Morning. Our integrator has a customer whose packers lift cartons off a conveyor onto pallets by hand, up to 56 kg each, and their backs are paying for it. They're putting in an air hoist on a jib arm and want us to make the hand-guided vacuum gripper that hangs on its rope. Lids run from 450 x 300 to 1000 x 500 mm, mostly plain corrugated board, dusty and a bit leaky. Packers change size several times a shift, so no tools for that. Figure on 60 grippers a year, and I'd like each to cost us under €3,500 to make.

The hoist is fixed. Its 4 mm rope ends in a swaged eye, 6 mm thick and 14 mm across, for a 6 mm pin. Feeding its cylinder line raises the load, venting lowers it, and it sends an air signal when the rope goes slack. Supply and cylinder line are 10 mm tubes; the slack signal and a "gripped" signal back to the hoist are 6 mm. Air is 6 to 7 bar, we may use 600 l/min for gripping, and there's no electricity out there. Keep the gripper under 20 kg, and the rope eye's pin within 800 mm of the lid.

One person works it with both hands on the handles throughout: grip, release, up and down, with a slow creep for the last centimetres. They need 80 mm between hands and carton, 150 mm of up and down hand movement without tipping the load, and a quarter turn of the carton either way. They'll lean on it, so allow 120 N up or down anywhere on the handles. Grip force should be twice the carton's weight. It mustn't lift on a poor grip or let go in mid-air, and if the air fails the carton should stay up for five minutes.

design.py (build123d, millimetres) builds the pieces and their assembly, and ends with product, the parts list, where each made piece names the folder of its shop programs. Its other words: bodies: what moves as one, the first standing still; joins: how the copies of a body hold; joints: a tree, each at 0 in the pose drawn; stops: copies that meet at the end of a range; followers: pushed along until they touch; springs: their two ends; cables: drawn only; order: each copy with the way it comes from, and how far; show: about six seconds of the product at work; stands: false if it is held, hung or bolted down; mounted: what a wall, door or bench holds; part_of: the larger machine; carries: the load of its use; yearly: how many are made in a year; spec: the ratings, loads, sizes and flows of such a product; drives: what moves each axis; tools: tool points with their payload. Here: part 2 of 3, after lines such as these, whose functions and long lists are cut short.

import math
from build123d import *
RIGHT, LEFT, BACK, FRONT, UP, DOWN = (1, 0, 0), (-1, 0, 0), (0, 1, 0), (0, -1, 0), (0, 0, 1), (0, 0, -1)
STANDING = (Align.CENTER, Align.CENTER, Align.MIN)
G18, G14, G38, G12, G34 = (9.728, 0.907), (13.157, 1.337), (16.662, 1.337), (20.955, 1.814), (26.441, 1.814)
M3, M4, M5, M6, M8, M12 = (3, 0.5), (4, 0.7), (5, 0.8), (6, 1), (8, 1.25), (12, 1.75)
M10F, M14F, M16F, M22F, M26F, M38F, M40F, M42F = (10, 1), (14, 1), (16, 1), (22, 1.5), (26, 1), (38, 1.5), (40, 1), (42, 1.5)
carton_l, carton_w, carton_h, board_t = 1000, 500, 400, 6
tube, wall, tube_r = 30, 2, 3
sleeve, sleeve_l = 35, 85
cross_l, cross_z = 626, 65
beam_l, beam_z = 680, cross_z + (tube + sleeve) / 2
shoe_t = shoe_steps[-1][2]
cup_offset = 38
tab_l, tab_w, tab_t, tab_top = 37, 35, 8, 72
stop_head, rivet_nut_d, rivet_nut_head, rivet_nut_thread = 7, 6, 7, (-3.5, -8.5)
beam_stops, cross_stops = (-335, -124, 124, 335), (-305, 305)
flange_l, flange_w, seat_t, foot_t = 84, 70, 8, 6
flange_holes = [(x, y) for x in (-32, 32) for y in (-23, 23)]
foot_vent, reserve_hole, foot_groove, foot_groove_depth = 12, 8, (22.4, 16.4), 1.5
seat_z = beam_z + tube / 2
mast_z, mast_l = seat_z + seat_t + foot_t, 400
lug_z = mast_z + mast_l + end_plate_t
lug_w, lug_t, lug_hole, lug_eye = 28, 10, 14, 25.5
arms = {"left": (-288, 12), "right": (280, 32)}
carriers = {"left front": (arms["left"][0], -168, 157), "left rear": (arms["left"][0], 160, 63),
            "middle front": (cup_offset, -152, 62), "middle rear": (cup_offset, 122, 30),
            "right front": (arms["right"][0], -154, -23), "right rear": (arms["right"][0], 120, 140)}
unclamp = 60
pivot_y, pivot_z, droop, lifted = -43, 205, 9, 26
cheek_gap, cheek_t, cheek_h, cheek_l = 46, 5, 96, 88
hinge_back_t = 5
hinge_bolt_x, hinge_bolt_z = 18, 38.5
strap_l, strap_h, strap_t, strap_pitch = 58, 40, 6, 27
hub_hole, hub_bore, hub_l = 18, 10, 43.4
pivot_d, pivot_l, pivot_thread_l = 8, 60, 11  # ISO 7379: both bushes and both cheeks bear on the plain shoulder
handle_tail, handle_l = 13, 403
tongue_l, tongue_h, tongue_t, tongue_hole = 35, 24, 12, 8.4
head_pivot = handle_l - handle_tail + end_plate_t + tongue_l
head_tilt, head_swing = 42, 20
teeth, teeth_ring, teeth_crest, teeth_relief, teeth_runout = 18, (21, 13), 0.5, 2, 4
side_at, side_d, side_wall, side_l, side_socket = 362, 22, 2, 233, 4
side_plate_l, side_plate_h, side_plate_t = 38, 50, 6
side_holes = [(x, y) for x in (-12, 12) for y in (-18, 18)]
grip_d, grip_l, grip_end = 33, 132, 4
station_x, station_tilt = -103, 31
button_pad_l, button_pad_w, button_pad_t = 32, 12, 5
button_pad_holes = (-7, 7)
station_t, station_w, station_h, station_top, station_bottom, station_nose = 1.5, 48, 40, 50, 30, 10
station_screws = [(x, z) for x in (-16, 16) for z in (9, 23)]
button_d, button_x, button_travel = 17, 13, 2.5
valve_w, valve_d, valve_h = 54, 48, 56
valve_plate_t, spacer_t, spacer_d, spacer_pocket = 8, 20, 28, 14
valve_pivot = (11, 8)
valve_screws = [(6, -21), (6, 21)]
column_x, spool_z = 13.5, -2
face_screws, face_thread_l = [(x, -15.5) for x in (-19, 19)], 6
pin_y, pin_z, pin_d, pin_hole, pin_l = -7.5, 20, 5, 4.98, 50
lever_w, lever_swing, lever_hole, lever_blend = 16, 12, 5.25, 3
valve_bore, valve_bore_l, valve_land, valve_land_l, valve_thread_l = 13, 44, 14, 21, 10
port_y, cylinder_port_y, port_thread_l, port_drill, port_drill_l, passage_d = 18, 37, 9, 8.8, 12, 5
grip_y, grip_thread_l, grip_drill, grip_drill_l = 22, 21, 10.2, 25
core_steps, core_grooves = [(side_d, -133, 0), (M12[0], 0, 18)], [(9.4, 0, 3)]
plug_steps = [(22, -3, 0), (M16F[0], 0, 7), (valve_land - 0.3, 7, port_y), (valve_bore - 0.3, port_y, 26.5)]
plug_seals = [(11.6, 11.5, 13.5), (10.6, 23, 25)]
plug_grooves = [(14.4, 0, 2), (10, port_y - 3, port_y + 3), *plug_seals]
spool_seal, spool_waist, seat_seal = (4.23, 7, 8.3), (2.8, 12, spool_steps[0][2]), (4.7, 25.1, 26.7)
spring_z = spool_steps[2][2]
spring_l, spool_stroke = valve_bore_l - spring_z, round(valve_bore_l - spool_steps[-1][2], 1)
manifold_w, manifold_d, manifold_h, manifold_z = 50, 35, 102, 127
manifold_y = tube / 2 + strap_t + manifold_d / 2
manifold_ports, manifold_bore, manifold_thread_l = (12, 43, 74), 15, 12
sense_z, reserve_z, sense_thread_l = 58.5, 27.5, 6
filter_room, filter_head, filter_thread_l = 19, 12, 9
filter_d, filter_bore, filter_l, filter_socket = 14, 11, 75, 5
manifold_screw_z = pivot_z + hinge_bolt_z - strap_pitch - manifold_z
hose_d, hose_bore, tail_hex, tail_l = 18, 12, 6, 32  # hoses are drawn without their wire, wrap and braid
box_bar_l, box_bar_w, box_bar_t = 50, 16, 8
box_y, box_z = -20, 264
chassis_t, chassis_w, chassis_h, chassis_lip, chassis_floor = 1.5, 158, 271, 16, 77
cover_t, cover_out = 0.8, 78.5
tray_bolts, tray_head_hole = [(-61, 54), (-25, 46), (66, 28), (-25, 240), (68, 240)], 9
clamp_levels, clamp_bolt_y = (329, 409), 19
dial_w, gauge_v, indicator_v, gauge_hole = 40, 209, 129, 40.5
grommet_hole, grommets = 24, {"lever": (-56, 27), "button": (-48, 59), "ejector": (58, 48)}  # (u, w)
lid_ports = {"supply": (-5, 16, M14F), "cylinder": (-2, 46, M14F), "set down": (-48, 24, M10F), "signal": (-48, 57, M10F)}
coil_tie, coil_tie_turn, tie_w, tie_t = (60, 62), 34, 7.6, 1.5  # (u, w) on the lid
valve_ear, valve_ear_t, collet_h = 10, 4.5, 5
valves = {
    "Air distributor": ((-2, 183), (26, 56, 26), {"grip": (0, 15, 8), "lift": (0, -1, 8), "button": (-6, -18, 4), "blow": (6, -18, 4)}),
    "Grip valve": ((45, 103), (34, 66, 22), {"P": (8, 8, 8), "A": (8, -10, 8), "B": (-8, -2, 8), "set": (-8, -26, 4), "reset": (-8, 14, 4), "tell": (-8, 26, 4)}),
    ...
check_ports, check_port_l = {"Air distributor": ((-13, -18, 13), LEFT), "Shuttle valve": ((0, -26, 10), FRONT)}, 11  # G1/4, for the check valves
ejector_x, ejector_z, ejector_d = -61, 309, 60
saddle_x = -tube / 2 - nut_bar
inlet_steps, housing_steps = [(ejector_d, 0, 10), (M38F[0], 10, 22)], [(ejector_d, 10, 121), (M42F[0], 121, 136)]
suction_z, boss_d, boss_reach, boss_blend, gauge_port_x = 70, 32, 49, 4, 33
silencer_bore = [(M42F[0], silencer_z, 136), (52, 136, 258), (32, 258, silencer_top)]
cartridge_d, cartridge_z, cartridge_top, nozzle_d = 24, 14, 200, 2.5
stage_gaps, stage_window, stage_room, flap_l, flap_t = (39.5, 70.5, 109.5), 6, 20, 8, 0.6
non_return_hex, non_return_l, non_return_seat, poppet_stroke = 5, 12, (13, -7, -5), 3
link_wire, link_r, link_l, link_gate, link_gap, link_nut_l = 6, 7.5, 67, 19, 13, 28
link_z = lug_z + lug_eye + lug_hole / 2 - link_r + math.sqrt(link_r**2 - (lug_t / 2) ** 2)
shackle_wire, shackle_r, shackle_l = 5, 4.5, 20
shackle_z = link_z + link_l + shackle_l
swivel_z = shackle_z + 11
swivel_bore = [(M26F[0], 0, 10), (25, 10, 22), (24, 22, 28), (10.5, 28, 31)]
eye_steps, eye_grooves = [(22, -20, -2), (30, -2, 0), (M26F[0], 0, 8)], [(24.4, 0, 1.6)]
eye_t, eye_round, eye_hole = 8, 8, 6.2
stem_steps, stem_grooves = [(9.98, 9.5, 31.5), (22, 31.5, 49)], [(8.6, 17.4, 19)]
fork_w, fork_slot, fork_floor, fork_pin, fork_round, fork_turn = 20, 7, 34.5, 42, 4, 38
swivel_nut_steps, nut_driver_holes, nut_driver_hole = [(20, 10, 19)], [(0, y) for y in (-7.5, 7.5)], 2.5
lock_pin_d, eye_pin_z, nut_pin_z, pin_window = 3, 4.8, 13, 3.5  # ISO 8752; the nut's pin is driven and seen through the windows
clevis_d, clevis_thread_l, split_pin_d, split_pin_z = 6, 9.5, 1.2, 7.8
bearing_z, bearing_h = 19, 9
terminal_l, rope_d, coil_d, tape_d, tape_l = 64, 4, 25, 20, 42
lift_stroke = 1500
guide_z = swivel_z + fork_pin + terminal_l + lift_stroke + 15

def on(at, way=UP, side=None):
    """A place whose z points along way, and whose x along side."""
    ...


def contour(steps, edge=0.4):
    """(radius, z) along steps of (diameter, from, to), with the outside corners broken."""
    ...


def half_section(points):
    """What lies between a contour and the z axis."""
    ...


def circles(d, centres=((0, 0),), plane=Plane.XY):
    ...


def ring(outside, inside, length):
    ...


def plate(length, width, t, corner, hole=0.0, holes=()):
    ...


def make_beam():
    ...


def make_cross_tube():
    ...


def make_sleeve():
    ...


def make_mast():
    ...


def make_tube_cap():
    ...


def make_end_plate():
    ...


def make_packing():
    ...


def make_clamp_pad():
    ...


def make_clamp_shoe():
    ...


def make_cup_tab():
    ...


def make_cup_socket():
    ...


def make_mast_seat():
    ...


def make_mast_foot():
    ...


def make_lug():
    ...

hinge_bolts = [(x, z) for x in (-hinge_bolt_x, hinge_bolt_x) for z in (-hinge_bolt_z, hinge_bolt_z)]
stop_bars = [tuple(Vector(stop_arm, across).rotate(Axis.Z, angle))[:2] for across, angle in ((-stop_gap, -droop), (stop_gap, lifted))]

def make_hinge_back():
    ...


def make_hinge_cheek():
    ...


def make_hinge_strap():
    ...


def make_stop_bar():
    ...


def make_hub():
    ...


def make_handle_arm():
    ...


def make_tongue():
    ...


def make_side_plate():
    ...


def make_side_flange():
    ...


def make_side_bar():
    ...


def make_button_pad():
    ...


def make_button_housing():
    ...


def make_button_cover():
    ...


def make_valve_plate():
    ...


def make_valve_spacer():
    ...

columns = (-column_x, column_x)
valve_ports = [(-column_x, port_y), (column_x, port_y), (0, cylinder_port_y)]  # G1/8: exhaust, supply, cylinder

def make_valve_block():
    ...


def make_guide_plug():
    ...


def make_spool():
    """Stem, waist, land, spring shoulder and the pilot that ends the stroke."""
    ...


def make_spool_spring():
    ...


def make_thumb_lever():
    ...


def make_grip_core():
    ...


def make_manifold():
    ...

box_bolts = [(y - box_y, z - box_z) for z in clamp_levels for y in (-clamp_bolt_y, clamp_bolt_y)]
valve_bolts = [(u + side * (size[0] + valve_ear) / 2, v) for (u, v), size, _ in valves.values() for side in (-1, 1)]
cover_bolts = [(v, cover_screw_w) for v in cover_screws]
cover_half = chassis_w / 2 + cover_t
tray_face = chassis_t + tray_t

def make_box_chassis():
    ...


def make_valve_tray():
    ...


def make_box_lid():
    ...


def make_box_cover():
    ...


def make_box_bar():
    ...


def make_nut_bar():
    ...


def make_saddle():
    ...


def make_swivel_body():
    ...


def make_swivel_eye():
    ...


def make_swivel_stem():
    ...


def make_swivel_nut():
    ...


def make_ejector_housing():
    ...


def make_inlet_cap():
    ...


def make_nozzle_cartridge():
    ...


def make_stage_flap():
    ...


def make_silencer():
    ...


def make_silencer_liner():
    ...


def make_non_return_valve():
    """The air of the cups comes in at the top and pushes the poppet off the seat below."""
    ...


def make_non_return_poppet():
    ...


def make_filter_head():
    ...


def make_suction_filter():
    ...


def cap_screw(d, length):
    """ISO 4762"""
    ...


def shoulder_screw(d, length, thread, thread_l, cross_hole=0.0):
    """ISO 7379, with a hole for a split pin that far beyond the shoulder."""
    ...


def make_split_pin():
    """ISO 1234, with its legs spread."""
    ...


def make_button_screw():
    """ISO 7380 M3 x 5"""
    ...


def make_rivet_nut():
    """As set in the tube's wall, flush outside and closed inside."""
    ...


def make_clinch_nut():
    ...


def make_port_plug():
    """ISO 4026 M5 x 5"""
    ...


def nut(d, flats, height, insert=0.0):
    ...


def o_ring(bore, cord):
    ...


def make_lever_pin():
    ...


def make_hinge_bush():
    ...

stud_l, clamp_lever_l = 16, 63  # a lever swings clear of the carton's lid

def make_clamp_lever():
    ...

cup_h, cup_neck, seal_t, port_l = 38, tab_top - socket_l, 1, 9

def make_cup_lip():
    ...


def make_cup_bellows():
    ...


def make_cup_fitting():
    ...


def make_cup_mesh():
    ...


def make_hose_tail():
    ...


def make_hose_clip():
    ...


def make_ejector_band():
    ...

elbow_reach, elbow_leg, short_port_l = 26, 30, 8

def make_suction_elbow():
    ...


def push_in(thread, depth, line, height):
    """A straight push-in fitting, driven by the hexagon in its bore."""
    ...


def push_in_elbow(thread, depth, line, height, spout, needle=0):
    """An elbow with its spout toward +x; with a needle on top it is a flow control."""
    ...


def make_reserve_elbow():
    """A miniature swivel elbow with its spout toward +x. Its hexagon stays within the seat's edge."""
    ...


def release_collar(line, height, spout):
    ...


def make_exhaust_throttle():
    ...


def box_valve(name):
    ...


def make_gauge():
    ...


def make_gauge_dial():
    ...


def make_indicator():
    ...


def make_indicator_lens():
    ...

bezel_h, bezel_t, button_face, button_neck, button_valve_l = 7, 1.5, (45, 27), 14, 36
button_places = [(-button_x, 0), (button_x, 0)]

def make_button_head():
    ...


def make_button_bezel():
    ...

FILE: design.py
def make_button_cap():
    with BuildPart() as part:
        revolve(half_section(contour([(button_d, 1 + button_travel, bezel_h + 2.5)], 0.6)))
    return part.part


button_ports = {"release": (-8, 0), "air": (0, -6), "grip": (8, 0)}


def make_button_valves():
    with BuildPart() as part:
        Cylinder(14, button_neck + 2, align=STANDING)
        with Locations((0, 0, button_neck + 2)):
            add(plate(30, 24, button_valve_l - button_neck - 2, 5))
        Hole(M22F[0] / 2, button_neck + 1)
        extrude(circles(4, button_ports.values(), Plane.XY.offset(button_valve_l)), -6, mode=Mode.SUBTRACT)
    return part.part


def make_grip():
    with BuildPart() as part:
        revolve(half_section([(grip_d / 2 - 0.5, grip_end - grip_l), (grip_d / 2, -45), (grip_d / 2 - 1, -18), (grip_d / 2, grip_end)]))
        ends = part.edges().filter_by(GeomType.CIRCLE).sort_by(Axis.Z)
        fillet([ends[0], ends[-1]], 3.5)
        revolve(half_section([(11.5, grip_end), (10.5, grip_end + 1), (3, grip_end + 1.5), (1.5, grip_end + 3)]))  # the closed end, with its pip
        extrude(circles(side_d - 1), -grip_l, mode=Mode.SUBTRACT)
    return part.part


def make_grommet():
    with BuildPart() as part:
        revolve(half_section(contour([(grommet_hole + 3, -2, 0), (grommet_hole, 0, chassis_t), (grommet_hole + 1.4, chassis_t, chassis_t + 2)], 0.3)))
        Hole(grommet_hole / 2 - 2)
    return part.part


lever_bundle, button_bundle, tie_base = 19, 10, 4
arm_tie, mast_tie = 210, 264


def tie_mount(bundle):
    with BuildPart() as part:
        add(plate(20, 20, tie_base, 2))
        with Locations(on((-2.5, 0, tie_base + bundle / 2 + 0.5), RIGHT, BACK)):
            add(ring(bundle + 3, bundle + 0.4, 5))
    return part.part


def make_coil_tie():
    """Round the coil, which lies on the lid, and through the lid's slots."""
    r = coil_d / 2
    with BuildPart() as part:
        with BuildSketch(Plane.XZ):
            with BuildLine():
                Polyline((-r, r), (-r, -chassis_t), (r, -chassis_t), (r, r))
                ThreePointArc((r, r), (0, coil_d), (-r, r))
            inside = make_face()
            offset(amount=tie_t)
            add(inside, mode=Mode.SUBTRACT)
        extrude(amount=tie_w / 2, both=True)
        with Locations((0, 0, coil_d + tie_t / 2)):
            add(plate(9, tie_w + 3, 8, 2))
    return part.part


def make_quick_link():
    r = link_r + link_wire / 2
    with BuildPart() as part:
        for z, turn in ((link_r, 180), (link_l - link_r, -180)):
            revolve(circles(link_wire, [(r, 0)], Plane.XY.offset(z)), Axis((0, 0, z), (0, turn, 0)), 180)
        extrude(circles(link_wire, [(-r, 0), (r, 0)], Plane.XY.offset(link_r)), link_l - 2 * link_r)
        with Locations((r, 0, link_r + link_gate)):
            Box(2 * link_wire, 2 * link_wire, link_gap, mode=Mode.SUBTRACT)
    return part.part


def make_shackle():
    r, z = shackle_r + shackle_wire / 2, shackle_r + shackle_wire - shackle_l - shackle_wire
    with BuildPart() as part:
        revolve(circles(shackle_wire, [(r, 0)], Plane.XY.offset(z)), Axis((0, 0, z), BACK), 180)
        extrude(circles(shackle_wire, [(-r, 0), (r, 0)], Plane.XY.offset(z)), -z)
        for side in (-1, 1):
            extrude(circles(2 * clevis_d, plane=Plane.YZ.offset(side * fork_w / 2)), -side * (shackle_wire + 0.7))
        extrude(circles(eye_hole, plane=Plane.YZ), fork_w, both=True, mode=Mode.SUBTRACT)
    return part.part


def make_rope_terminal():
    with BuildPart() as part:
        extrude(circles(14, plane=Plane.YZ), 3, both=True)
        revolve(half_section([(2.8, 4), (2.8, 8), (4.5, 12), (3, 22), (3.5, 24), (3.5, terminal_l - 2), (2.5, terminal_l)]))
        extrude(circles(eye_hole, plane=Plane.YZ), 4, both=True, mode=Mode.SUBTRACT)
    return part.part


def make_rope_guide():
    return ring(24, rope_d + 1, 16)


def make_bearing_shaft_washer():
    return ring(23.6, 10, 2.5)


def make_bearing_housing_washer():
    """The housing washer with the ball cage."""
    with BuildPart() as part:
        revolve(half_section(contour([(21, 2.5, bearing_h - 2.5), (24, bearing_h - 2.5, bearing_h)], 0.3)))
        Hole(5.5)
    return part.part


def make_carton():
    with BuildPart() as part:
        Box(carton_l, carton_w, carton_h, align=STANDING)
        fillet(part.edges(), 4)
        with Locations((0, 0, board_t)):
            Box(carton_l - 2 * board_t, carton_w - 2 * board_t, carton_h - 2 * board_t, align=STANDING, mode=Mode.SUBTRACT)
    return part.part


# ---------------------------------------------------------------- places

deck = Pos(0, 0, carton_h)
beam_at = deck * on((0, 0, beam_z), RIGHT, BACK)
cross_at = [deck * on((x, 0, cross_z), BACK, DOWN) for x in (arms["left"][0], cup_offset, arms["right"][0])]
stop_at = [place * on((tube / 2, 0, z), RIGHT) for place, spots in (*[(cross, cross_stops) for cross in cross_at], (beam_at, beam_stops)) for z in spots]
# A clamp's z points out along its stud; a cup's x points away from its sleeve
clamp_at = {name: deck * (on((x, y, cross_z), LEFT, FRONT) if x < 0 else on((x, y, cross_z), RIGHT, BACK)) for name, (x, y, _) in carriers.items()}
clamp_at |= {name: deck * on((x, 0, beam_z), FRONT, RIGHT) for name, (x, _) in arms.items()}
cup_at = [deck * on((x, y, 0), UP, RIGHT if x < 0 else LEFT) * Pos(cup_offset, 0, 0) for x, y, _ in carriers.values()]
cup_port_at = [place * Pos(0, 0, tab_top) for place in cup_at]

hinge_at = deck * on((0, pivot_y, pivot_z), LEFT, FRONT)
hinge_back_at = deck * on((0, -tube / 2, pivot_z), FRONT, RIGHT)
hinge_half = cheek_gap / 2 + cheek_t
handle_at = deck * Pos(0, pivot_y, pivot_z) * Rot(droop, 0, 0)
side_bar_at = handle_at * on((0, -side_at, 0), LEFT, FRONT)
side_half = tube / 2 + side_plate_t
station_at = handle_at * Pos(station_x, -side_at, 0) * Rot(-droop - station_tilt, 0, 0) * Pos(0, 0, -side_d / 2 - button_pad_t)
panel_at = station_at * on((0, -station_nose, -station_h / 2), BACK, RIGHT)
button_cover_at = station_at * Pos(0, -station_nose, -station_h - station_t)
head_at = handle_at * Pos(0, -head_pivot, 0) * Rot(-droop - head_tilt, 0, 0)
plate_x = tongue_t / 2 - 2 * teeth_crest
valve_plate_at = head_at * on((plate_x, -valve_pivot[0], -valve_pivot[1]), RIGHT, BACK)
valve_at = head_at * Pos(plate_x + valve_plate_t + spacer_t + valve_w / 2, -valve_pivot[0], -valve_pivot[1])
spool_at = [valve_at * on((x, 0, spool_z), BACK, RIGHT) for x in columns]
valve_port_at = [valve_at * Pos(x, y, valve_h / 2) * Rot(0, 0, turn) for (x, y), turn in zip(valve_ports, (0, 78, 90))]
core_at = valve_at * Pos(0, grip_y, -valve_h / 2)

manifold_at = deck * Pos(0, manifold_y, manifold_z)
# The manifold's outlets, in the order of the carriers that they serve
outlet_at = [manifold_at * on((side * manifold_w / 2, 0, manifold_ports[row]), (side, 0, 0), FRONT) for side, row in ((-1, 2), (-1, 1), (-1, 0), (1, 2), (1, 0), (1, 1))]
sense_at = [manifold_at * on((-manifold_w / 2, 0, sense_z), LEFT), manifold_at * on((0, manifold_d / 2, sense_z), BACK)]
# The reserve's tube leaves to the left, and keeps the centre line free for the hose of the middle rear cup
reserve_at = [manifold_at * on((0, manifold_d / 2, reserve_z), BACK, LEFT), deck * on((0, flange_w / 2, seat_z + seat_t / 2), BACK, LEFT)]
filter_at = manifold_at * Pos(0, 0, manifold_h)
intake_at = filter_at * on((0, 0, filter_head), UP, BACK)
tail_at = [*cup_port_at, *outlet_at, intake_at]

box_at = deck * on((tube / 2 + box_bar_t, box_y, box_z), RIGHT, BACK)
lid_at = box_at * on((0, chassis_h + chassis_t, 0), FRONT, RIGHT)
lid_port_at = [lid_at * on((u, w, 0), DOWN, LEFT) for u, w, _ in lid_ports.values()]
box_valve_at = {name: box_at * Pos(u, v, tray_face) for name, ((u, v), _, _) in valves.items()}
check_valve_at, lift_check_at = [box_valve_at[name] * on(*port) for name, port in check_ports.items()]
coil_tie_at = lid_at * Location(coil_tie, coil_tie_turn) * Rot(180, 0, 0)
gauge_at, indicator_at = [box_at * on((-cover_half, v, dial_w), LEFT, UP) for v in (gauge_v, indicator_v)]
grommet_at = {name: box_at * on((u, 0, w), BACK, RIGHT) for name, (u, w) in grommets.items()}

ejector_at = deck * Pos(ejector_x, 0, ejector_z)
boss_at = ejector_at * on((-boss_reach, 0, suction_z), LEFT, BACK)
elbow_at = boss_at * Pos(0, 0, non_return_hex)
elbow_tail_at = elbow_at * on((elbow_leg - tail_hex, 0, elbow_reach), RIGHT, FRONT)
swivel_at = deck * Pos(0, 0, swivel_z)
stem_at = swivel_at * Rot(0, 0, fork_turn)
shackle_at = deck * on((0, 0, shackle_z), UP, FRONT)
# Under the heads of the shackle's pin and the fork's
clevis_at = [shackle_at * on((fork_w / 2, 0, 0), RIGHT, UP), stem_at * on((-fork_w / 2, 0, fork_pin), LEFT, UP)]

flip = Rot(180, 0, 0)
washer_t, small_washer_t, clip_z, clip_turns = 1.6, 1, 10, (90, 0, 180, -90, 180, 0, 0, 0)
bulkhead_l, check_valve_l, feed_fitting_l, sense_fitting_l, collar_l = 16, 26, 13, 12, 3
# (tube, height, spout) of the push-in elbows
large_elbow, small_elbow, flow_control, cylinder_elbow, reserve_elbow = (10, 22, 14), (6, 11, 12), (8, 26, 20), (8, 24, 16), (4, 10, 14)


def seat_of(groove):
    return Pos(0, 0, (groove[1] + groove[2]) / 2)


if __name__ == "__main__":
    cross_tube, tube_cap, end_plate = make_cross_tube(), make_tube_cap(), make_end_plate()
    sleeve_piece, clamp_pad, clamp_shoe, clamp_lever = make_sleeve(), make_clamp_pad(), make_clamp_shoe(), make_clamp_lever()
    cup_tab, cup_socket, cup_seal = make_cup_tab(), make_cup_socket(), ring(21, 17, seal_t)
    cup_lip, cup_bellows, cup_fitting, cup_mesh = make_cup_lip(), make_cup_bellows(), make_cup_fitting(), make_cup_mesh()
    hose_tail, hose_end, hose_clip = make_hose_tail(), ring(hose_d, hose_bore, tail_l - tail_hex), make_hose_clip()
    cheek, strap, stop_bar, bush, grip = make_hinge_cheek(), make_hinge_strap(), make_stop_bar(), make_hinge_bush(), make_grip()
    guide_plug, spool, spring, thumb_lever, button_cap = make_guide_plug(), make_spool(), make_spool_spring(), make_thumb_lever(), make_button_cap()
    box_bar, nut_bar_piece, saddle, band, grommet, flap = make_box_bar(), make_nut_bar(), make_saddle(), make_ejector_band(), make_grommet(), make_stage_flap()
    m3x5, m3x8, m4x6, m4x8, m4x45, port_plug = make_button_screw(), cap_screw(3, 8), cap_screw(4, 6), cap_screw(4, 8), cap_screw(4, 45), make_port_plug()
    m3x6, m3x10, clevis_screw, split_pin = cap_screw(3, 6), cap_screw(3, 10), shoulder_screw(clevis_d, fork_w, M5, clevis_thread_l, split_pin_z), make_split_pin()
    m5x40, m5x50, m5x80, m6x65, m8x14 = cap_screw(5, 40), cap_screw(5, 50), cap_screw(5, 80), cap_screw(6, 65), cap_screw(8, 14)
    nut_m5, nut_m6, nut_m8, rivet_nut, clinch_nut = nut(5, 8, 4.7, 6.2), nut(6, 10, 5.2, 7), nut(8, 13, 6.8, 9.2), make_rivet_nut(), make_clinch_nut()
    washer_m5, washer_m8 = ring(10, 5.3, small_washer_t), ring(16, 8.4, washer_t)
    assembly = Compound(children=[
        make_carton(),  # Carton-1
        beam_at * make_beam(),  # Beam-1
        *[place * cross_tube for place in cross_at],  # Cross tube
        *[place * end * Pos(0, 0, cross_l / 2) * tube_cap for place in cross_at for end in (Pos(), flip)],  # Tube cap
        *[beam_at * end * Pos(0, 0, beam_l / 2) * tube_cap for end in (Pos(), flip)],  # Tube cap
        handle_at * on((0, handle_tail, 0), BACK, RIGHT) * tube_cap,  # Tube cap-9
        deck * Pos(cup_offset, 0, cross_z + tube / 2) * make_packing(),  # Packing-1
        deck * Pos(0, 0, seat_z) * make_mast_seat(),  # Mast seat-1
        *[place * rivet_nut for place in stop_at],  # Rivet nut
        *[place * m4x8 for place in stop_at],  # Stop screw
        *[place * on((0, 0, 0), RIGHT, UP) * sleeve_piece for place in clamp_at.values()],  # Sleeve
        *[place * Pos(0, 0, sleeve / 2) * clamp_pad for place in clamp_at.values()],  # Clamp pad
        *[place * Pos(0, 0, tube / 2) * clamp_shoe for place in clamp_at.values()],  # Clamp shoe
        *[place * Pos(0, 0, tube / 2 + shoe_t) * Rot(0, 0, (carriers | arms)[name][-1]) * clamp_lever for name, place in clamp_at.items()],  # Clamp lever
        *[place * Pos((sleeve + tab_l) / 2 - cup_offset, 0, tab_top - tab_t) * cup_tab for place in cup_at],  # Cup tab
        *[place * Pos(0, 0, cup_neck) * cup_socket for place in cup_at],  # Cup socket
        *[place * Pos(0, 0, cup_neck - seal_t) * cup_seal for place in cup_at],  # Cup seal
        *[place * cup_fitting for place in cup_at],  # Cup fitting
        *[place * cup_mesh for place in cup_at],  # Cup mesh
        *[place * cup_bellows for place in cup_at],  # Cup bellows
        *[place * cup_lip for place in cup_at],  # Cup lip
        *[place * hose_tail for place in tail_at],  # Hose tail
        *[place * Pos(0, 0, tail_hex) * hose_end for place in (*tail_at, elbow_tail_at)],  # Hose end
        *[place * Pos(0, 0, clip_z + 6) * Rot(0, 0, 180) * hose_clip for place in cup_port_at],  # Hose clip
        *[place * Pos(0, 0, clip_z) * Rot(0, 0, turn) * hose_clip for place, turn in zip((*outlet_at, intake_at, elbow_tail_at), clip_turns)],  # Hose clip
        deck * Pos(0, 0, seat_z + seat_t) * make_mast_foot(),  # Mast foot-1
        deck * Pos(0, 0, seat_z + seat_t + foot_groove_depth / 2) * o_ring(16, 2),  # Foot O-ring-1
        *[deck * Pos(x, y, mast_z) * m8x14 for x, y in flange_holes],  # Foot screw
        deck * Pos(0, 0, mast_z) * make_mast(),  # Mast-1
        deck * Pos(0, 0, mast_z + mast_l) * end_plate,  # End plate-1
        deck * on((-lug_t / 2, 0, lug_z + lug_eye), RIGHT, BACK) * make_lug(),  # Lug-1
        manifold_at * make_manifold(),  # Manifold-1
        filter_at * make_filter_head(),  # Filter head-1
        filter_at * Pos(0, 0, filter_socket - filter_thread_l) * make_suction_filter(),  # Suction filter-1
        *[place * push_in(M5, 4, 4, sense_fitting_l) for place in sense_at],  # Sense fitting
        *[place * make_reserve_elbow() for place in reserve_at],  # Reserve elbow
        hinge_back_at * make_hinge_back(),  # Hinge back-1
        *[hinge_at * Pos(0, 0, z) * cheek for z in (cheek_gap / 2, -hinge_half)],  # Hinge cheek
        *[deck * on((0, tube / 2, pivot_z + side * (hinge_bolt_z - strap_pitch / 2)), BACK, RIGHT) * strap for side in (-1, 1)],  # Hinge strap
        *[hinge_back_at * Pos(x, z, hinge_back_t) * m5x40 for x, z in hinge_bolts],  # Strap screw
        *[manifold_at * on((x, manifold_d / 2, manifold_screw_z), BACK) * m5x40 for x in (-hinge_bolt_x, hinge_bolt_x)],  # Strap screw
        *[hinge_at * Pos(x, y, -cheek_gap / 2) * stop_bar for x, y in stop_bars],  # Stop bar
        *[hinge_at * Pos(x, y, hinge_half) * m6x65 for x, y in stop_bars],  # Stop bolt
        *[hinge_at * Pos(x, y, -hinge_half) * flip * nut_m6 for x, y in stop_bars],  # Locknut M6
        hinge_at * Pos(0, 0, hinge_half + washer_t) * shoulder_screw(pivot_d, pivot_l, M6, pivot_thread_l),  # Pivot bolt-1
        *[hinge_at * end * Pos(0, 0, hinge_half) * washer_m8 for end in (Pos(), flip)],  # Washer M8
        hinge_at * Pos(0, 0, hinge_half + washer_t - pivot_l) * flip * nut_m6,  # Locknut M6-3
        hinge_at * Pos(0, 0, -hub_l / 2) * make_hub(),  # Hub-1
        *[hinge_at * end * Pos(0, 0, hub_l / 2) * bush for end in (Pos(), flip)],  # Hinge bush
        handle_at * on((0, handle_tail, 0), FRONT, RIGHT) * make_handle_arm(),  # Handle arm-1
        handle_at * on((0, handle_tail - handle_l, 0), FRONT, RIGHT) * end_plate,  # End plate-2
        handle_at * on((tongue_t / 2, tongue_l - head_pivot, 0), LEFT, FRONT) * make_tongue(),  # Tongue-1
        side_bar_at * Pos(0, 0, tube / 2) * make_side_flange(),  # Side flange-1
        side_bar_at * flip * Pos(0, 0, tube / 2) * make_side_plate(),  # Side plate-1
        *[side_bar_at * Pos(x, y, side_half) * m5x50 for x, y in side_holes],  # Side bolt
        *[side_bar_at * Pos(x, y, -side_half) * flip * nut_m5 for x, y in side_holes],  # Locknut M5
        side_bar_at * Pos(0, 0, side_half - side_socket) * make_side_bar(),  # Side bar-1
        side_bar_at * Pos(0, 0, side_half - side_socket + side_l) * grip,  # Grip-1
        station_at * make_button_pad(),  # Button pad-1
        panel_at * make_button_housing(),  # Button housing-1
        *[station_at * Pos(x, 0, -station_t) * flip * m4x6 for x in button_pad_holes],  # Station screw
        button_cover_at * make_button_cover(),  # Button cover-1
        *[button_cover_at * Pos(x, y, 0) * flip * m3x6 for x, y in station_screws],  # Button cover screw
        *[button_cover_at * Pos(x, y, 2 * station_t) * clinch_nut for x, y in station_screws],  # Clinch nut
        panel_at * flip * make_button_head(),  # Button head-1
        panel_at * flip * make_button_bezel(),  # Button bezel-1
        panel_at * flip * Pos(-button_x, 0, 0) * button_cap,  # Release button-1
        panel_at * flip * Pos(button_x, 0, 0) * button_cap,  # Grip button-1
        panel_at * Pos(0, 0, station_t) * make_button_valves(),  # Button valves-1
        handle_at * on((-tube / 2, -arm_tie, 0), LEFT, FRONT) * tie_mount(button_bundle),  # Small tie mount-1
        deck * on((0, -tube / 2, mast_tie), FRONT, RIGHT) * tie_mount(button_bundle),  # Small tie mount-2
        handle_at * on((tube / 2, -arm_tie, 0), RIGHT, FRONT) * tie_mount(lever_bundle),  # Large tie mount-1
        valve_plate_at * make_valve_plate(),  # Valve plate-1
        valve_plate_at * Pos(*valve_pivot, valve_plate_t) * cap_screw(8, 35),  # Head bolt-1
        head_at * on((-tongue_t / 2, 0, 0), LEFT) * washer_m8,  # Washer M8-3
        head_at * on((-tongue_t / 2 - washer_t, 0, 0), LEFT) * nut_m8,  # Locknut M8-1
        valve_plate_at * Pos(0, 0, valve_plate_t) * make_valve_spacer(),  # Valve spacer-1
        valve_at * make_valve_block(),  # Valve block-1
        *[valve_at * on((valve_w / 2, y, z), RIGHT) * washer_m5 for y, z in valve_screws],  # Washer M5
        *[valve_at * on((valve_w / 2 + small_washer_t, y, z), RIGHT) * m5x80 for y, z in valve_screws],  # Block screw
        *[valve_at * on((x, 0, z), FRONT) * m3x5 for x, z in face_screws],  # Face screw
        valve_at * on((-valve_w / 2, cylinder_port_y, spool_z), LEFT) * port_plug,  # Port plug-1
        *[place * guide_plug for place in spool_at],  # Guide plug
        *[place * seat_of(plug_seals[0]) * o_ring(11, 1.5) for place in spool_at],  # Outer plug O-ring
        *[place * seat_of(plug_seals[1]) * o_ring(10, 1.5) for place in spool_at],  # Inner plug O-ring
        *[place * Rot(0, 0, 90) * spool for place in spool_at],  # Spool
        *[place * seat_of(spool_seal) * o_ring(4, 1) for place in spool_at],  # Stem O-ring
        *[place * seat_of(seat_seal) * o_ring(4.5, 1.5) for place in spool_at],  # Seat O-ring
        *[place * Pos(0, 0, spring_z) * spring for place in spool_at],  # Spool spring
        valve_at * Pos(-column_x, 0, 0) * thumb_lever,  # Down lever-1
        valve_at * Pos(column_x, 0, 0) * thumb_lever,  # Up lever-1
        valve_at * on((-pin_l / 2, pin_y, pin_z), RIGHT) * make_lever_pin(),  # Lever pin-1
        valve_port_at[0] * make_exhaust_throttle(),  # Exhaust throttle-1
        valve_port_at[1] * push_in_elbow(G18, 7, *flow_control, needle=13),  # Flow control-1
        valve_port_at[2] * push_in_elbow(G18, 7, *cylinder_elbow),  # Cylinder elbow-1
        core_at * make_grip_core(),  # Grip core-1
        core_at * Pos(0, 0, core_steps[0][1]) * flip * grip,  # Grip-2
        box_at * make_box_chassis(),  # Box chassis-1
        lid_at * make_box_lid(),  # Box lid-1
        coil_tie_at * make_coil_tie(),  # Coil tie-1
        box_at * on((0, 0, cover_out), DOWN, LEFT) * make_box_cover(),  # Box cover-1
        *[box_at * on((side * cover_half, v, w), (side, 0, 0)) * m3x5 for side in (-1, 1) for v, w in cover_bolts],  # Cover screw
        *[box_at * on((side * (chassis_w / 2 - chassis_t), v, w), (-side, 0, 0)) * clinch_nut for side in (-1, 1) for v, w in cover_bolts],  # Clinch nut
        *[deck * on((tube / 2 + box_bar_t, 0, z), LEFT, BACK) * box_bar for z in clamp_levels],  # Box bar
        *[deck * on((-tube / 2, 0, z), LEFT, BACK) * nut_bar_piece for z in clamp_levels],  # Nut bar
        *[deck * on((saddle_x, 0, z), LEFT, BACK) * saddle for z in clamp_levels],  # Saddle
        box_at * Pos(0, 0, chassis_t) * make_valve_tray(),  # Valve tray-1
        *[box_at * Pos(u, v, tray_face) * m3x10 for u, v in tray_bolts],  # Tray screw
        *[box_at * Pos(u, v, chassis_t) * m4x45 for u, v in box_bolts],  # Box screw
        box_valve_at["Air distributor"] * box_valve("Air distributor"),  # Air distributor-1
        box_valve_at["Grip valve"] * box_valve("Grip valve"),  # Grip valve-1
        box_valve_at["Vacuum valve"] * box_valve("Vacuum valve"),  # Vacuum valve-1
        box_valve_at["Shuttle valve"] * box_valve("Shuttle valve"),  # Shuttle valve-1
        box_valve_at["Load guard"] * box_valve("Load guard"),  # Load guard-1
        box_valve_at["Blow-off valve"] * box_valve("Blow-off valve"),  # Blow-off valve-1
        *[box_at * Pos(u, v, tray_face + valve_ear_t) * m3x8 for u, v in valve_bolts],  # Valve screw
        check_valve_at * push_in(G14, short_port_l, 8, check_valve_l),  # Check valve-1
        lift_check_at * push_in(G14, short_port_l, 8, check_valve_l),  # Lift check valve-1
        *[place * push_in_elbow(M14F, bulkhead_l, *large_elbow) for place in lid_port_at[:2]],  # Large elbow
        *[place * push_in_elbow(M10F, bulkhead_l, *small_elbow) for place in lid_port_at[2:]],  # Small elbow
        *[place * release_collar(*large_elbow) for place in lid_port_at[:2]],  # Large release collar
        *[place * release_collar(*small_elbow) for place in lid_port_at[2:]],  # Small release collar
        *[place * flip * Pos(0, 0, chassis_t) * nut(M14F[0], 17, 4) for place in lid_port_at[:2]],  # Large bulkhead nut
        *[place * flip * Pos(0, 0, chassis_t) * nut(M10F[0], 13, 3) for place in lid_port_at[2:]],  # Small bulkhead nut
        *[place * grommet for place in grommet_at.values()],  # Grommet
        gauge_at * make_gauge(),  # Gauge-1
        gauge_at * make_gauge_dial(),  # Gauge dial-1
        gauge_at * flip * Pos(0, 0, cover_t) * ring(46, M40F[0], 5),  # Gauge ring-1
        indicator_at * make_indicator(),  # Indicator-1
        indicator_at * make_indicator_lens(),  # Indicator lens-1
        indicator_at * flip * Pos(0, 0, cover_t) * ring(28, M22F[0], 6),  # Indicator ring-1
        ejector_at * make_ejector_housing(),  # Ejector housing-1
        ejector_at * make_inlet_cap(),  # Inlet cap-1
        ejector_at * make_nozzle_cartridge(),  # Nozzle cartridge-1
        *[ejector_at * Pos(0, 0, z - flap_l / 2) * flap for z in stage_gaps[1:]],  # Stage flap
        ejector_at * make_silencer(),  # Silencer-1
        ejector_at * Pos(0, 0, silencer_bore[1][1]) * make_silencer_liner(),  # Silencer liner-1
        ejector_at * flip * push_in(G14, short_port_l, 8, feed_fitting_l),  # Feed fitting-1
        ejector_at * flip * Pos(0, 0, feed_fitting_l) * ring(14, 8, collar_l),  # Feed release collar-1
        ejector_at * on((-gauge_port_x, -boss_d / 2, suction_z), FRONT) * port_plug,  # Port plug-2
        boss_at * make_non_return_valve(),  # Non-return valve-1
        boss_at * make_non_return_poppet(),  # Non-return poppet-1
        elbow_at * make_suction_elbow(),  # Suction elbow-1
        *[deck * Pos(ejector_x, 0, z) * band for z in clamp_levels],  # Ejector band
        deck * Pos(0, 0, link_z) * make_quick_link(),  # Quick link-1
        deck * Pos(link_r + link_wire / 2, 0, link_z + link_r + link_gate - link_nut_l / 2) * nut(link_wire, 11, link_nut_l),  # Link nut-1
        shackle_at * make_shackle(),  # Shackle-1
        clevis_at[0] * clevis_screw,  # Shackle pin-1
        clevis_at[1] * clevis_screw,  # Clevis screw-1
        *[place * Pos(0, 0, -fork_w) * flip * nut_m5 for place in clevis_at],  # Locknut M5
        *[place * Pos(0, 0, -fork_w - split_pin_z) * split_pin for place in clevis_at],  # Split pin
        swivel_at * make_swivel_eye(),  # Swivel eye-1
        swivel_at * make_swivel_body(),  # Swivel body-1
        swivel_at * Pos(0, 0, bearing_z) * make_bearing_housing_washer(),  # Bearing housing washer-1
        swivel_at * Pos(0, 0, bearing_z) * make_bearing_shaft_washer(),  # Bearing shaft washer-1
        swivel_at * make_swivel_nut(),  # Swivel nut-1
        swivel_at * on((-9, 0, nut_pin_z), RIGHT) * ring(lock_pin_d, 1.8, 18),  # Nut pin-1
        swivel_at * on((-15, 0, eye_pin_z), RIGHT) * ring(lock_pin_d, 1.8, 30),  # Eye pin-1
        stem_at * make_swivel_stem(),  # Swivel stem-1
        stem_at * Pos(0, 0, fork_pin) * make_rope_terminal(),  # Rope terminal-1
        deck * Pos(0, 0, guide_z) * make_rope_guide(),  # Rope guide-1
    ])


# ---------------------------------------------------------------- pieces


def point(place, x=0.0, y=0.0, z=0.0):
    return [round(v, 3) for v in (place * Pos(x, y, z)).position]


def way(place, direction=UP):
    return [round(v, 6) for v in (place * Pos(*direction)).position - place.position]


def copies(name, *numbers):
    return [f"{name}-{n}" for n in numbers]


def male(thread, start, end):
    """A thread between two points, or between two heights on the z axis."""
    start, end = [p if isinstance(p, tuple) else (0, 0, p) for p in (start, end)]
    return {"male": True, "d": thread[0], "pitch": thread[1], "from": start, "to": end}


def female(thread, start, end):
    return male(thread, start, end) | {"male": False}


def check_thread(valve):
    return female(G14, *[tuple(point(on(*check_ports[valve]), z=-depth)) for depth in (0, check_port_l)])


def made(material, finish, *names, threads=()):
    return {name: {"folder": name.lower().replace(" ", "_"), "material": material, "finish": finish} | ({"threads": threads} if threads else {}) for name in names}


def bought(what, material, finish, grams, *threads):
    return {"bought": what, "material": material, "finish": finish, "grams": grams} | ({"threads": threads} if threads else {})


S235, DC01, C45, STAINLESS, ALUMINIUM, BRASS, ACETAL = "mild steel S235", "steel DC01", "steel C45", "stainless steel 304", "aluminium 6061-T6", "brass C360", "acetal (POM)"
S355, ALLOY_STEEL = "structural steel S355", "alloy steel 42CrMo4"
RED, ANODISED, NICKEL, BLACK, ORANGE = "#dc1410 paint", "black anodised", "nickel", "black plastic", "#f5500f plastic"
LARGE_ELBOW, SMALL_ELBOW = "push-in bulkhead elbow 10 to 8 mm", "push-in bulkhead elbow 6 to 4 mm"
CUP = "bellows suction cup 115 mm, polyurethane, bellows 60 and lip 30 Shore A, G3/8 fitting with mesh"
BUTTONS, LINK = "twin push-button head 22 mm, spring return", "long quick link 6 mm, 400 kg"
GAUGE, INDICATOR, BEARING = "panel vacuum gauge 40 mm, 0 to -1 bar", "pneumatic indicator 22 mm", "thrust ball bearing 51100"
EJECTOR = "three-stage vacuum ejector 60 x 268 with silencer; uses 420 l/min at 6 bar, draws 1400 l/min free and 210 at -40 kPa, reaches -75 kPa"
NON_RETURN, FILTER = "vacuum non-return valve G3/4 x G1/2, soft seat, spring shut, opens at 2 kPa", "screw-in suction filter G1/2 x G3/8, washable porous sleeve 14 x 75"
FEED, SHACKLE = "push-in fitting G1/4 x 8", "safety D shackle 5 mm, 200 kg, with its own plain 6 mm socket-head pin, for nut and split pin"

pieces = {
    **made(S235, RED, "Beam", "Cross tube", "Tube cap", "Packing", "Mast seat", "Sleeve", "Clamp pad", "Cup tab", "Cup socket", "Mast foot", "Mast", "End plate", "Lug"),
    **made(S235, RED, "Hinge back", "Hinge cheek", "Hinge strap", "Hub", "Handle arm", "Tongue", "Side bar", "Button pad", "Valve plate", "Box bar"),
    **made(S355, RED, "Side flange", "Side plate"),
    **made(ALLOY_STEEL, "blackened steel", "Clamp shoe"),
    **made(DC01, RED, "Box chassis", "Box lid"),
    **made(STAINLESS, "stainless steel", "Stop bar", "Button housing", "Button cover", "Box cover", "Nut bar", "Saddle"),

    **made(ALUMINIUM, "aluminium", "Manifold", "Valve tray"),
    **made(ALUMINIUM, ANODISED, "Valve spacer"),
    **made(ALUMINIUM, ANODISED, "Valve block", threads=[*[female(M16F, (x, 0, spool_z), (x, valve_thread_l, spool_z)) for x in columns],
                                                        female(M12, (0, grip_y, -valve_h / 2), (0, grip_y, grip_thread_l - valve_h / 2))]),
    **made(ALUMINIUM, ANODISED, "Grip core", threads=[male(M12, core_grooves[0][2], core_steps[1][2])]),
    **made(BRASS, NICKEL, "Guide plug", threads=[male(M16F, plug_grooves[0][2], plug_steps[1][2])]),
    **made(BRASS, "brass", "Spool"),
    **made(STAINLESS, "stainless steel", "Spool spring"),
    "Down lever": {"folder": "thumb_lever", "material": "PA12", "finish": RED},
    "Up lever": {"folder": "thumb_lever", "material": "PA12", "finish": "#0c452e paint"},
    **made(C45, "blackened steel", "Swivel body", threads=[female(M26F, *swivel_bore[0][1:])]),
    **made(C45, "blackened steel", "Swivel eye", threads=[male(M26F, eye_grooves[0][2], eye_steps[2][2])]),
    **made(C45, "blackened steel", "Swivel stem", threads=[male(M10F, stem_steps[0][1], stem_grooves[0][1])]),
    **made(C45, "blackened steel", "Swivel nut", threads=[female(M10F, *swivel_nut_steps[0][1:])]),
    **{name: {"bought": size, "finish": "zinc steel"} for name, size in {
        "Cover screw": "ISO7380 M3x5", "Button cover screw": "ISO4762 M3x6", "Valve screw": "ISO4762 M3x8", "Tray screw": "ISO4762 M3x10",
        "Stop screw": "ISO4762 M4x8", "Station screw": "ISO4762 M4x6", "Box screw": "ISO4762 M4x45",
        "Strap screw": "ISO4762 M5x40", "Side bolt": "ISO4762 M5x50", "Block screw": "ISO4762 M5x80", "Stop bolt": "ISO4762 M6x65",
        "Foot screw": "ISO4762 M8x14", "Head bolt": "ISO4762 M8x35", "Port plug": "ISO4026 M5x5",
        "Locknut M5": "ISO7040 M5", "Locknut M6": "ISO7040 M6", "Locknut M8": "ISO7040 M8", "Washer M5": "ISO7089 M5", "Washer M8": "ISO7089 M8"}.items()},
    **{name: {"bought": size} for name, size in {
        "Lever pin": "ISO2338 5x50", "Outer plug O-ring": "ORING 11x1.5", "Inner plug O-ring": "ORING 10x1.5", "Stem O-ring": "ORING 4x1", "Seat O-ring": "ORING 4.5x1.5",
        "Foot O-ring": "ORING 16x2"}.items()},
    "Clinch nut": {"bought": "CLINCH M3", "material": "hardened stainless steel", "finish": "stainless steel"},  # the grade for stainless sheet, to 90 HRB
    "Face screw": {"bought": "ISO7380 M3x5", "finish": "blackened steel"},
    "Pivot bolt": bought("socket shoulder screw 8 x 60, M6, hardened and ground (ISO 7379)", "steel", "zinc steel", 31, male(M6, -pivot_l, -pivot_l - pivot_thread_l)),
    "Clevis screw": bought("socket shoulder screw 6 x 20, M5, grade 12.9, zinc flake coated, drilled for a split pin", "steel", "zinc flake steel", 8, male(M5, -fork_w, -fork_w - clevis_thread_l)),
    "Split pin": bought("split pin 1.2 x 10 (ISO 1234)", "stainless steel", "stainless steel", 0.1),
    "Nut pin": bought("slotted spring pin 3 x 18 (ISO 8752)", "steel", "blackened steel", 0.6),
    "Eye pin": bought("slotted spring pin 3 x 30 (ISO 8752)", "steel", "blackened steel", 1),
    "Carton": {"bought": "corrugated carton", "material": "card", "finish": "white paint", "grams": 1800, "prop": True},
    "Rivet nut": bought("closed-end blind rivet nut M4, small countersunk head", "steel", "zinc steel", 1, female(M4, *rivet_nut_thread)) | {"set": True},
    "Clamp lever": bought("adjustable clamping lever 63 mm, M8x16", "zinc", "black paint", 65, male(M8, 0, stud_l)),
    "Cup fitting": bought(CUP, "aluminium", "aluminium", 32, male(G38, cup_neck, cup_neck + port_l)),
    "Cup mesh": bought(CUP, "stainless steel", "stainless steel", 1),
    "Cup bellows": bought(CUP, "TPU", "#04361e plastic", 50),
    "Cup lip": bought(CUP, "TPU", "#e8cc10 plastic", 22),
    "Cup seal": bought("nylon sealing washer G3/8", "PA6", "white plastic", 0.2),
    "Hose tail": bought("hose tail G3/8 x 12, with sealing face", "brass", NICKEL, 28, male(G38, -port_l, 0)),
    # Each vacuum hose is one length, drawn as its two ends and a cable between them
    "Hose end": bought("wire-reinforced clear polyurethane vacuum hose 18 x 12, where it lies on its tail", "TPU", "clear", 4),
    "Hose clip": bought("worm-drive hose clip 13-20", "steel", "zinc steel", 13),
    "Sense fitting": bought("push-in fitting M5 x 4", "brass", NICKEL, 4, male(M5, -4, 0)),
    "Reserve elbow": bought("miniature push-in swivel elbow M5 x 4, for vacuum", "brass", NICKEL, 4, male(M5, -4, 0)),
    "Hinge bush": bought("flanged polymer bush 8 x 10 x 10", ACETAL, "dark grey plastic", 0.6),
    "Grip": bought("foam rubber hand grip 33 x 132 for 22 mm bar", "foam", "black rubber", 25),
    "Button head": bought(BUTTONS, "PA6", BLACK, 30, male(M22F, -button_neck, 0)),
    "Button bezel": bought(BUTTONS, "zinc", "chrome", 9),
    "Release button": bought(BUTTONS, "PA6", "#f0281e plastic", 2),
    "Grip button": bought(BUTTONS, "PA6", "#14b446 plastic", 2),
    "Button valves": bought("pair of 3/2 push-button air valves on a 22 mm collar, 4 mm ports", "PA6", "dark grey plastic", 55, female(M22F, 0, button_neck + 1)),
    "Small tie mount": bought("adhesive cable tie mount with 100 mm tie", "PA6", BLACK, 2),
    "Large tie mount": bought("adhesive cable tie mount with 140 mm tie", "PA6", BLACK, 2),
    "Coil tie": bought("cable tie 7.6 x 200, 540 N", "PA6", BLACK, 2),
    "Exhaust throttle": bought("exhaust throttle with silencer G1/8", "brass", "brass", 35, male(G18, -7, 0)),
    "Flow control": bought("needle flow control G1/8 x 8, throttles both ways", "brass", NICKEL, 45, male(G18, -7, 0)),
    "Cylinder elbow": bought("push-in swivel elbow G1/8 x 8", "brass", NICKEL, 28, male(G18, -7, 0)),
    "Air distributor": bought("air distributor block G1/4, four push-in outlets", "aluminium", "aluminium", 90, check_thread("Air distributor")),
    "Grip valve": bought("bistable 5/2 air valve, air piloted, 8 mm ports, 10 bar", "aluminium", "aluminium", 150),
    "Vacuum valve": bought("vacuum-operated 3/2 air valve, set to -40 kPa, 8 mm ports", "aluminium", "dark grey paint", 120),
    "Shuttle valve": bought("shuttle air valve, 8 mm inlets, G1/4 outlet", "aluminium", "blue paint", 45, check_thread("Shuttle valve")),
    "Load guard": bought("3/2 air valve, normally closed, air piloted, spring return, 4 mm ports", "aluminium", "dark grey paint", 70),
    "Blow-off valve": bought("2/2 air valve with throttle, normally closed, vacuum-tight, air piloted, spring return, 4 mm ports", "aluminium", "aluminium", 50),
    "Check valve": bought("push-in check valve G1/4 x 8, passes from tube to thread", "brass", "brass", 30, male(G14, -short_port_l, 0)),
    "Lift check valve": bought("push-in check valve G1/4 x 8, passes from thread to tube", "brass", "brass", 30, male(G14, -short_port_l, 0)),
    "Large elbow": bought(LARGE_ELBOW, "brass", NICKEL, 49, male(M14F, -bulkhead_l, 0)),
    "Large release collar": bought(LARGE_ELBOW, ACETAL, ORANGE, 1),
    "Small elbow": bought(SMALL_ELBOW, "brass", NICKEL, 22, male(M10F, -bulkhead_l, 0)),
    "Small release collar": bought(SMALL_ELBOW, ACETAL, ORANGE, 0.5),
    "Large bulkhead nut": bought("bulkhead nut M14x1", "brass", NICKEL, 3, female(M14F, 0, 4)),
    "Small bulkhead nut": bought("bulkhead nut M10x1", "brass", NICKEL, 2, female(M10F, 0, 3)),
    "Grommet": bought("rubber grommet 20 x 24", "rubber EPDM", "black rubber", 2),
    "Gauge": bought(GAUGE, "steel", "chrome", 60, male(M40F, -20, 0)),
    "Gauge dial": bought(GAUGE, "aluminium", "white paint", 4),
    "Gauge ring": bought("panel ring M40x1", "steel", "zinc steel", 15, female(M40F, 0, 5)),
    "Indicator": bought(INDICATOR, "PA6", BLACK, 22, male(M22F, -16, 0)),
    "Indicator lens": bought(INDICATOR, "PC", "clear", 3),
    "Indicator ring": bought("panel ring M22x1.5", "PA6", BLACK, 2, female(M22F, 0, 6)),
    "Ejector housing": bought(EJECTOR, "PA6-GF30", BLACK, 280, female(G34, *[(x - boss_reach, 0, suction_z) for x in (0, non_return_l + 2)]),
                              female(M5, *[(-gauge_port_x, y - boss_d / 2, suction_z) for y in (0, 4)]), female(M38F, *inlet_steps[1][1:]), male(M42F, *housing_steps[1][1:])),
    "Inlet cap": bought(EJECTOR, "PA6-GF30", BLACK, 50, female(G14, 0, cartridge_z), male(M38F, *inlet_steps[1][1:])),
    "Nozzle cartridge": bought(EJECTOR, ACETAL, "white plastic", 90),
    "Stage flap": bought(EJECTOR, "rubber NBR", "black rubber", 0.3),
    "Silencer": bought(EJECTOR, "PA6-GF30", BLACK, 130, female(M42F, *silencer_bore[0][1:])),
    "Silencer liner": bought(EJECTOR, "foam", "dark grey plastic", 8),
    "Feed fitting": bought(FEED, "brass", NICKEL, 14, male(G14, -short_port_l, 0)),
    "Feed release collar": bought(FEED, ACETAL, ORANGE, 0.5),
    "Non-return valve": bought(NON_RETURN, "brass", "brass", 35, male(G34, -non_return_l, 0), female(G12, non_return_hex, non_return_seat[2])),
    "Non-return poppet": bought(NON_RETURN, ACETAL, "white plastic", 1),
    "Filter head": bought(FILTER, "aluminium", "aluminium", 16, male(G12, -filter_thread_l, 0), female(G38, filter_head, 2)),
    "Suction filter": bought(FILTER, "HDPE", "white plastic", 3),
    "Suction elbow": bought("elbow G1/2 with 12 mm hose tail", "brass", NICKEL, 110, male(G12, -short_port_l, 0)),
    "Ejector band": bought("worm-drive band clip 60-80", "stainless steel", "stainless steel", 26) | {"flexible": True},
    "Quick link": bought(LINK, "steel", "zinc steel", 35,
                         *[male(M6, *[(link_r + link_wire / 2, 0, link_r + link_gate + side * span / 2) for span in (link_gap, link_nut_l)]) for side in (-1, 1)]),
    "Link nut": bought(LINK, "steel", "zinc steel", 17, female(M6, 0, link_nut_l)),
    "Shackle": bought(SHACKLE, "stainless steel", "stainless steel", 13),
    "Shackle pin": bought(SHACKLE, "stainless steel", "stainless steel", 8, male(M5, -fork_w, -fork_w - clevis_thread_l)),
    "Bearing housing washer": bought(BEARING, "steel", "steel", 12),
    "Bearing shaft washer": bought(BEARING, "steel", "steel", 8),
    "Rope terminal": bought("swaged eye terminal for 4 mm wire rope", "stainless steel", "stainless steel", 20),
    "Rope guide": bought("rope guide of the hoist", ACETAL, BLACK, 10),
}

# ---------------------------------------------------------------- bodies and joints

CUP_PARTS = ("Cup fitting", "Cup mesh", "Cup bellows", "Cup lip")
EJECTOR_PARTS = ["Ejector housing-1", "Inlet cap-1", "Nozzle cartridge-1", "Stage flap-1", "Stage flap-2", "Silencer-1", "Silencer liner-1"]
# Only vacuum holds the carton, and link, shackle and rope eye swing freely; here they go with the frame and the rope end
bodies = {
    "hoist": ["Rope guide-1"],
    "rope end": ["Rope terminal-1", "Clevis screw-1", "Locknut M5-6", "Split pin-2", "Swivel stem-1", "Swivel nut-1", "Nut pin-1", "Bearing shaft washer-1"],
    "frame": [
        *[f"{name}-1" for name in (
            "Carton", "Beam", "Packing", "Mast seat", "Mast foot", "Foot O-ring", "Mast", "End plate", "Lug", "Manifold", "Filter head", "Suction filter",
            "Hinge back", "Pivot bolt", "Box chassis", "Box lid", "Coil tie", "Box cover", "Valve tray", *valves, "Check valve", "Lift check valve",
            "Gauge", "Gauge dial", "Gauge ring", "Indicator", "Indicator lens", "Indicator ring", "Feed fitting", "Feed release collar", "Non-return valve", "Suction elbow",
            "Quick link", "Link nut", "Shackle", "Shackle pin", "Split pin", "Swivel eye", "Eye pin", "Swivel body", "Bearing housing washer")],
        *[f"{name}-{n}" for n in (1, 2) for name in (
            "Hinge cheek", "Hinge strap", "Stop bar", "Stop bolt", "Washer M8", "Box bar", "Nut bar", "Saddle", "Sense fitting", "Reserve elbow",
            "Large elbow", "Small elbow", "Large release collar", "Small release collar", "Large bulkhead nut", "Small bulkhead nut", "Ejector band")],
        *EJECTOR_PARTS, "Cross tube-2", "Port plug-2", "Small tie mount-2", "Locknut M5-5", *copies("Tube cap", 3, 4, 7, 8), *copies("Stop screw", 3, 4, 7, 8, 9, 10),
        *copies("Rivet nut", 3, 4, 7, 8, 9, 10), *copies("Clinch nut", *range(5, 11)), *copies("Locknut M6", 1, 2, 3),
        *copies("Hose tail", *range(7, 14)), *copies("Hose end", *range(7, 15)), *copies("Hose clip", *range(7, 15)),
        *copies("Foot screw", 1, 2, 3, 4), *copies("Strap screw", *range(1, 7)), *copies("Grommet", 1, 2, 3),
        *copies("Cover screw", *range(1, 7)), *copies("Tray screw", *range(1, 6)), *copies("Box screw", 1, 2, 3, 4), *copies("Valve screw", *range(1, 13))],
    "poppet": ["Non-return poppet-1"],
    "handle": [
        "Handle arm-1", "Hub-1", "Tube cap-9", "End plate-2", "Tongue-1", "Side bar-1", "Grip-1", "Button pad-1", "Button housing-1", "Button cover-1",
        "Button head-1", "Button bezel-1", "Button valves-1", "Small tie mount-1", "Large tie mount-1", *copies("Hinge bush", 1, 2), "Side flange-1", "Side plate-1",
        *copies("Side bolt", 1, 2, 3, 4), *copies("Locknut M5", 1, 2, 3, 4), *copies("Station screw", 1, 2), *copies("Button cover screw", 1, 2, 3, 4),
        *copies("Clinch nut", 1, 2, 3, 4), "Washer M8-3"],
    "valve handle": [
        "Valve plate-1", "Head bolt-1", "Valve spacer-1", "Valve block-1", "Port plug-1", "Lever pin-1", "Exhaust throttle-1",
        "Flow control-1", "Cylinder elbow-1", "Grip core-1", "Grip-2", *copies("Block screw", 1, 2), *copies("Guide plug", 1, 2),
        *copies("Outer plug O-ring", 1, 2), *copies("Inner plug O-ring", 1, 2), *copies("Spool spring", 1, 2), *copies("Washer M5", 1, 2), *copies("Face screw", 1, 2)],
    "head nut": ["Locknut M8-1"],
}
joints = [
    {"name": "lift", "type": "cord", "on": "hoist", "moves": "rope end", "at": point(deck, z=guide_z), "axis": DOWN, "range": [-lift_stroke, 0], "hosted": True},
    # The bearing turns all round. The coil is tied to the box, and its turns take up the twist and wind the gripper back
    {"name": "swivel", "type": "hinge", "on": "rope end", "moves": "frame", "at": point(swivel_at, z=bearing_z), "axis": UP},
    # It falls back on the lower stop. The empty gripper hangs level while the hands carry the handle, and 9 degrees nose down if they let go
    {"name": "handle root", "type": "hinge", "on": "frame", "moves": "handle", "at": point(hinge_at), "axis": LEFT, "range": [0, droop + lifted], "holds_by": "hand"},
    # Set with a spanner: one turn of the nut lets the teeth part. They are left bare, and at 20 N m on the nut they hold over 100 N m
    {"name": "head nut", "type": "screw", "on": "valve handle", "moves": "head nut", "at": point(head_at), "axis": LEFT, "pitch": M8[1], "range": [0, 360]},
    {"name": "handle head", "type": "turn-slide", "on": "handle", "moves": "valve handle", "at": point(head_at), "axis": RIGHT,
     "range": {"slide": [0, M8[1]], "turn": [-head_swing, head_swing]}, "after": {"head nut": 360, "handle head.slide": M8[1]}, "holds_by": ["Valve plate-1", "Tongue-1"]},
    {"name": "non-return", "type": "slide", "on": "frame", "moves": "poppet", "at": point(boss_at), "axis": way(boss_at, DOWN), "range": [0, poppet_stroke], "holds_by": "load"},
]
stops = [{"joint": "handle root", "at": at, "between": ["Handle arm-1", bar]} for at, bar in ((0, "Stop bar-1"), (droop + lifted, "Stop bar-2"))]
followers, springs = [], []
stop_reach = (sleeve_l + stop_head) / 2


def clamped_slide(name, n, body, parent, track, axis, now, ends, also_free=()):
    """Sleeve n on its track: the slide, its two stops (place, copy) and the lever's screw joint."""
    # The sleeve is drawn centred; when tight, the stud has drawn it 0.5 over against the tube's far side
    bodies[f"{name} lever"] = [f"Clamp lever-{n}"]
    joints.append({"name": f"{name} slide", "type": "slide", "on": parent, "moves": body, "at": point(clamp_at[name]), "axis": axis,
                   "range": sorted(end - now for end, _ in ends), "after": {f"{other} clamp": unclamp for other in (name, *also_free)},
                   "holds_by": [f"Clamp shoe-{n}", track]})
    joints.append({"name": f"{name} clamp", "type": "screw", "on": body, "moves": f"{name} lever", "at": point(clamp_at[name], z=sleeve / 2),
                   "axis": way(clamp_at[name]), "pitch": M8[1], "range": [0, unclamp]})
    stops.extend({"joint": f"{name} slide", "at": end - now, "between": [f"Sleeve-{n}", copy]} for end, copy in ends)


for name, n, cross, screws in (("left", 7, 1, (0, 1)), ("right", 8, 3, (2, 3))):
    bodies[f"{name} arm"] = [f"Cross tube-{cross}", f"Sleeve-{n}", f"Clamp pad-{n}", f"Clamp shoe-{n}",
                             *[f"{piece}-{k}" for piece in ("Tube cap", "Rivet nut", "Stop screw") for k in (2 * cross - 1, 2 * cross)]]
    clamped_slide(name, n, f"{name} arm", "frame", "Beam-1", RIGHT, arms[name][0],
                  [(beam_stops[k] + side * stop_reach, f"Stop screw-{7 + k}") for k, side in zip(screws, (1, -1))])
for n, (name, (_, y, _)) in enumerate(carriers.items(), 1):
    cross, side = (n + 1) // 2, math.copysign(1, y)
    parent, middle = {1: ("left arm", "Sleeve-7"), 2: ("frame", "Packing-1"), 3: ("right arm", "Sleeve-8")}[cross]
    bodies[f"{name} cup"] = [f"{piece}-{n}" for piece in (
        "Sleeve", "Clamp pad", "Clamp shoe", "Cup tab", "Cup socket", "Cup seal", "Hose tail", "Hose end", "Hose clip", *CUP_PARTS)]
    clamped_slide(name, n, f"{name} cup", parent, f"Cross tube-{cross}", BACK, y,
                  [(side * (sleeve + sleeve_l) / 2, middle), (side * (cross_stops[1] - stop_reach), f"Stop screw-{n}")], ["left"] if n == 1 else [])
for n, name in enumerate(("down", "up"), 1):
    lever = f"{name.capitalize()} lever-1"
    bodies |= {f"{name} lever": [lever], f"{name} spool": [f"Spool-{n}", f"Stem O-ring-{n}", f"Seat O-ring-{n}"]}
    joints += [{"name": name, "type": "hinge", "on": "valve handle", "moves": f"{name} lever", "at": point(valve_at, columns[n - 1], pin_y, pin_z), "axis": RIGHT,
                "range": [0, lever_swing], "holds_by": "hand"},
               {"name": f"{name} spool", "type": "slide", "on": "valve handle", "moves": f"{name} spool", "at": point(spool_at[n - 1]), "axis": way(spool_at[n - 1]),
                "range": [0, spool_stroke]}]
    stops.append({"joint": name, "at": 0, "between": [lever, "Valve block-1"]})
    # At rest the spool stands on its seat O-ring, and the lever meets it after its play
    followers.append({"joint": f"{name} spool", "between": [f"Spool-{n}", lever], "toward": -1})
    springs.append({"copy": f"Spool spring-{n}", "from": [f"{name} spool", point(spool_at[n - 1], z=spring_z)],
                    "to": ["valve handle", point(spool_at[n - 1], z=valve_bore_l)]})
for name, (x, _) in zip(("release", "grip"), button_places):
    bodies[f"{name} button"] = [f"{name.capitalize()} button-1"]
    joints.append({"name": name, "type": "slide", "on": "handle", "moves": f"{name} button", "at": point(panel_at, x), "axis": way(panel_at),
                   "range": [0, button_travel], "holds_by": "hand"})

# MIG welds on the frame and handle, with the tube caps dressed flush; those of beam, seat and mast run all round and are leak tested
# TIG on the sleeves, the box lid, the box bars and the saddles
welds = [
    *[(f"Tube cap-{n}", f"Cross tube-{(n + 1) // 2}") for n in range(1, 7)], ("Tube cap-7", "Beam-1"), ("Tube cap-8", "Beam-1"),
    ("Packing-1", "Beam-1"), ("Packing-1", "Cross tube-2"), ("Mast seat-1", "Beam-1"), ("Sleeve-7", "Cross tube-1"), ("Sleeve-8", "Cross tube-3"),
    *[(f"Clamp pad-{n}", f"Sleeve-{n}") for n in range(1, 9)], *[(f"Cup tab-{n}", f"{other}-{n}") for n in range(1, 7) for other in ("Sleeve", "Cup socket")],
    ("Mast foot-1", "Mast-1"), ("End plate-1", "Mast-1"), ("Lug-1", "End plate-1"), ("Hinge cheek-1", "Hinge back-1"), ("Hinge cheek-2", "Hinge back-1"),
    ("Hub-1", "Handle arm-1"), ("Tube cap-9", "Handle arm-1"), ("End plate-2", "Handle arm-1"), ("Tongue-1", "End plate-2"),
    ("Side bar-1", "Side flange-1"), ("Button pad-1", "Side bar-1"), ("Box lid-1", "Box chassis-1"), ("Box bar-1", "Box chassis-1"), ("Box bar-2", "Box chassis-1"),
    ("Saddle-1", "Nut bar-1"), ("Saddle-2", "Nut bar-2")]
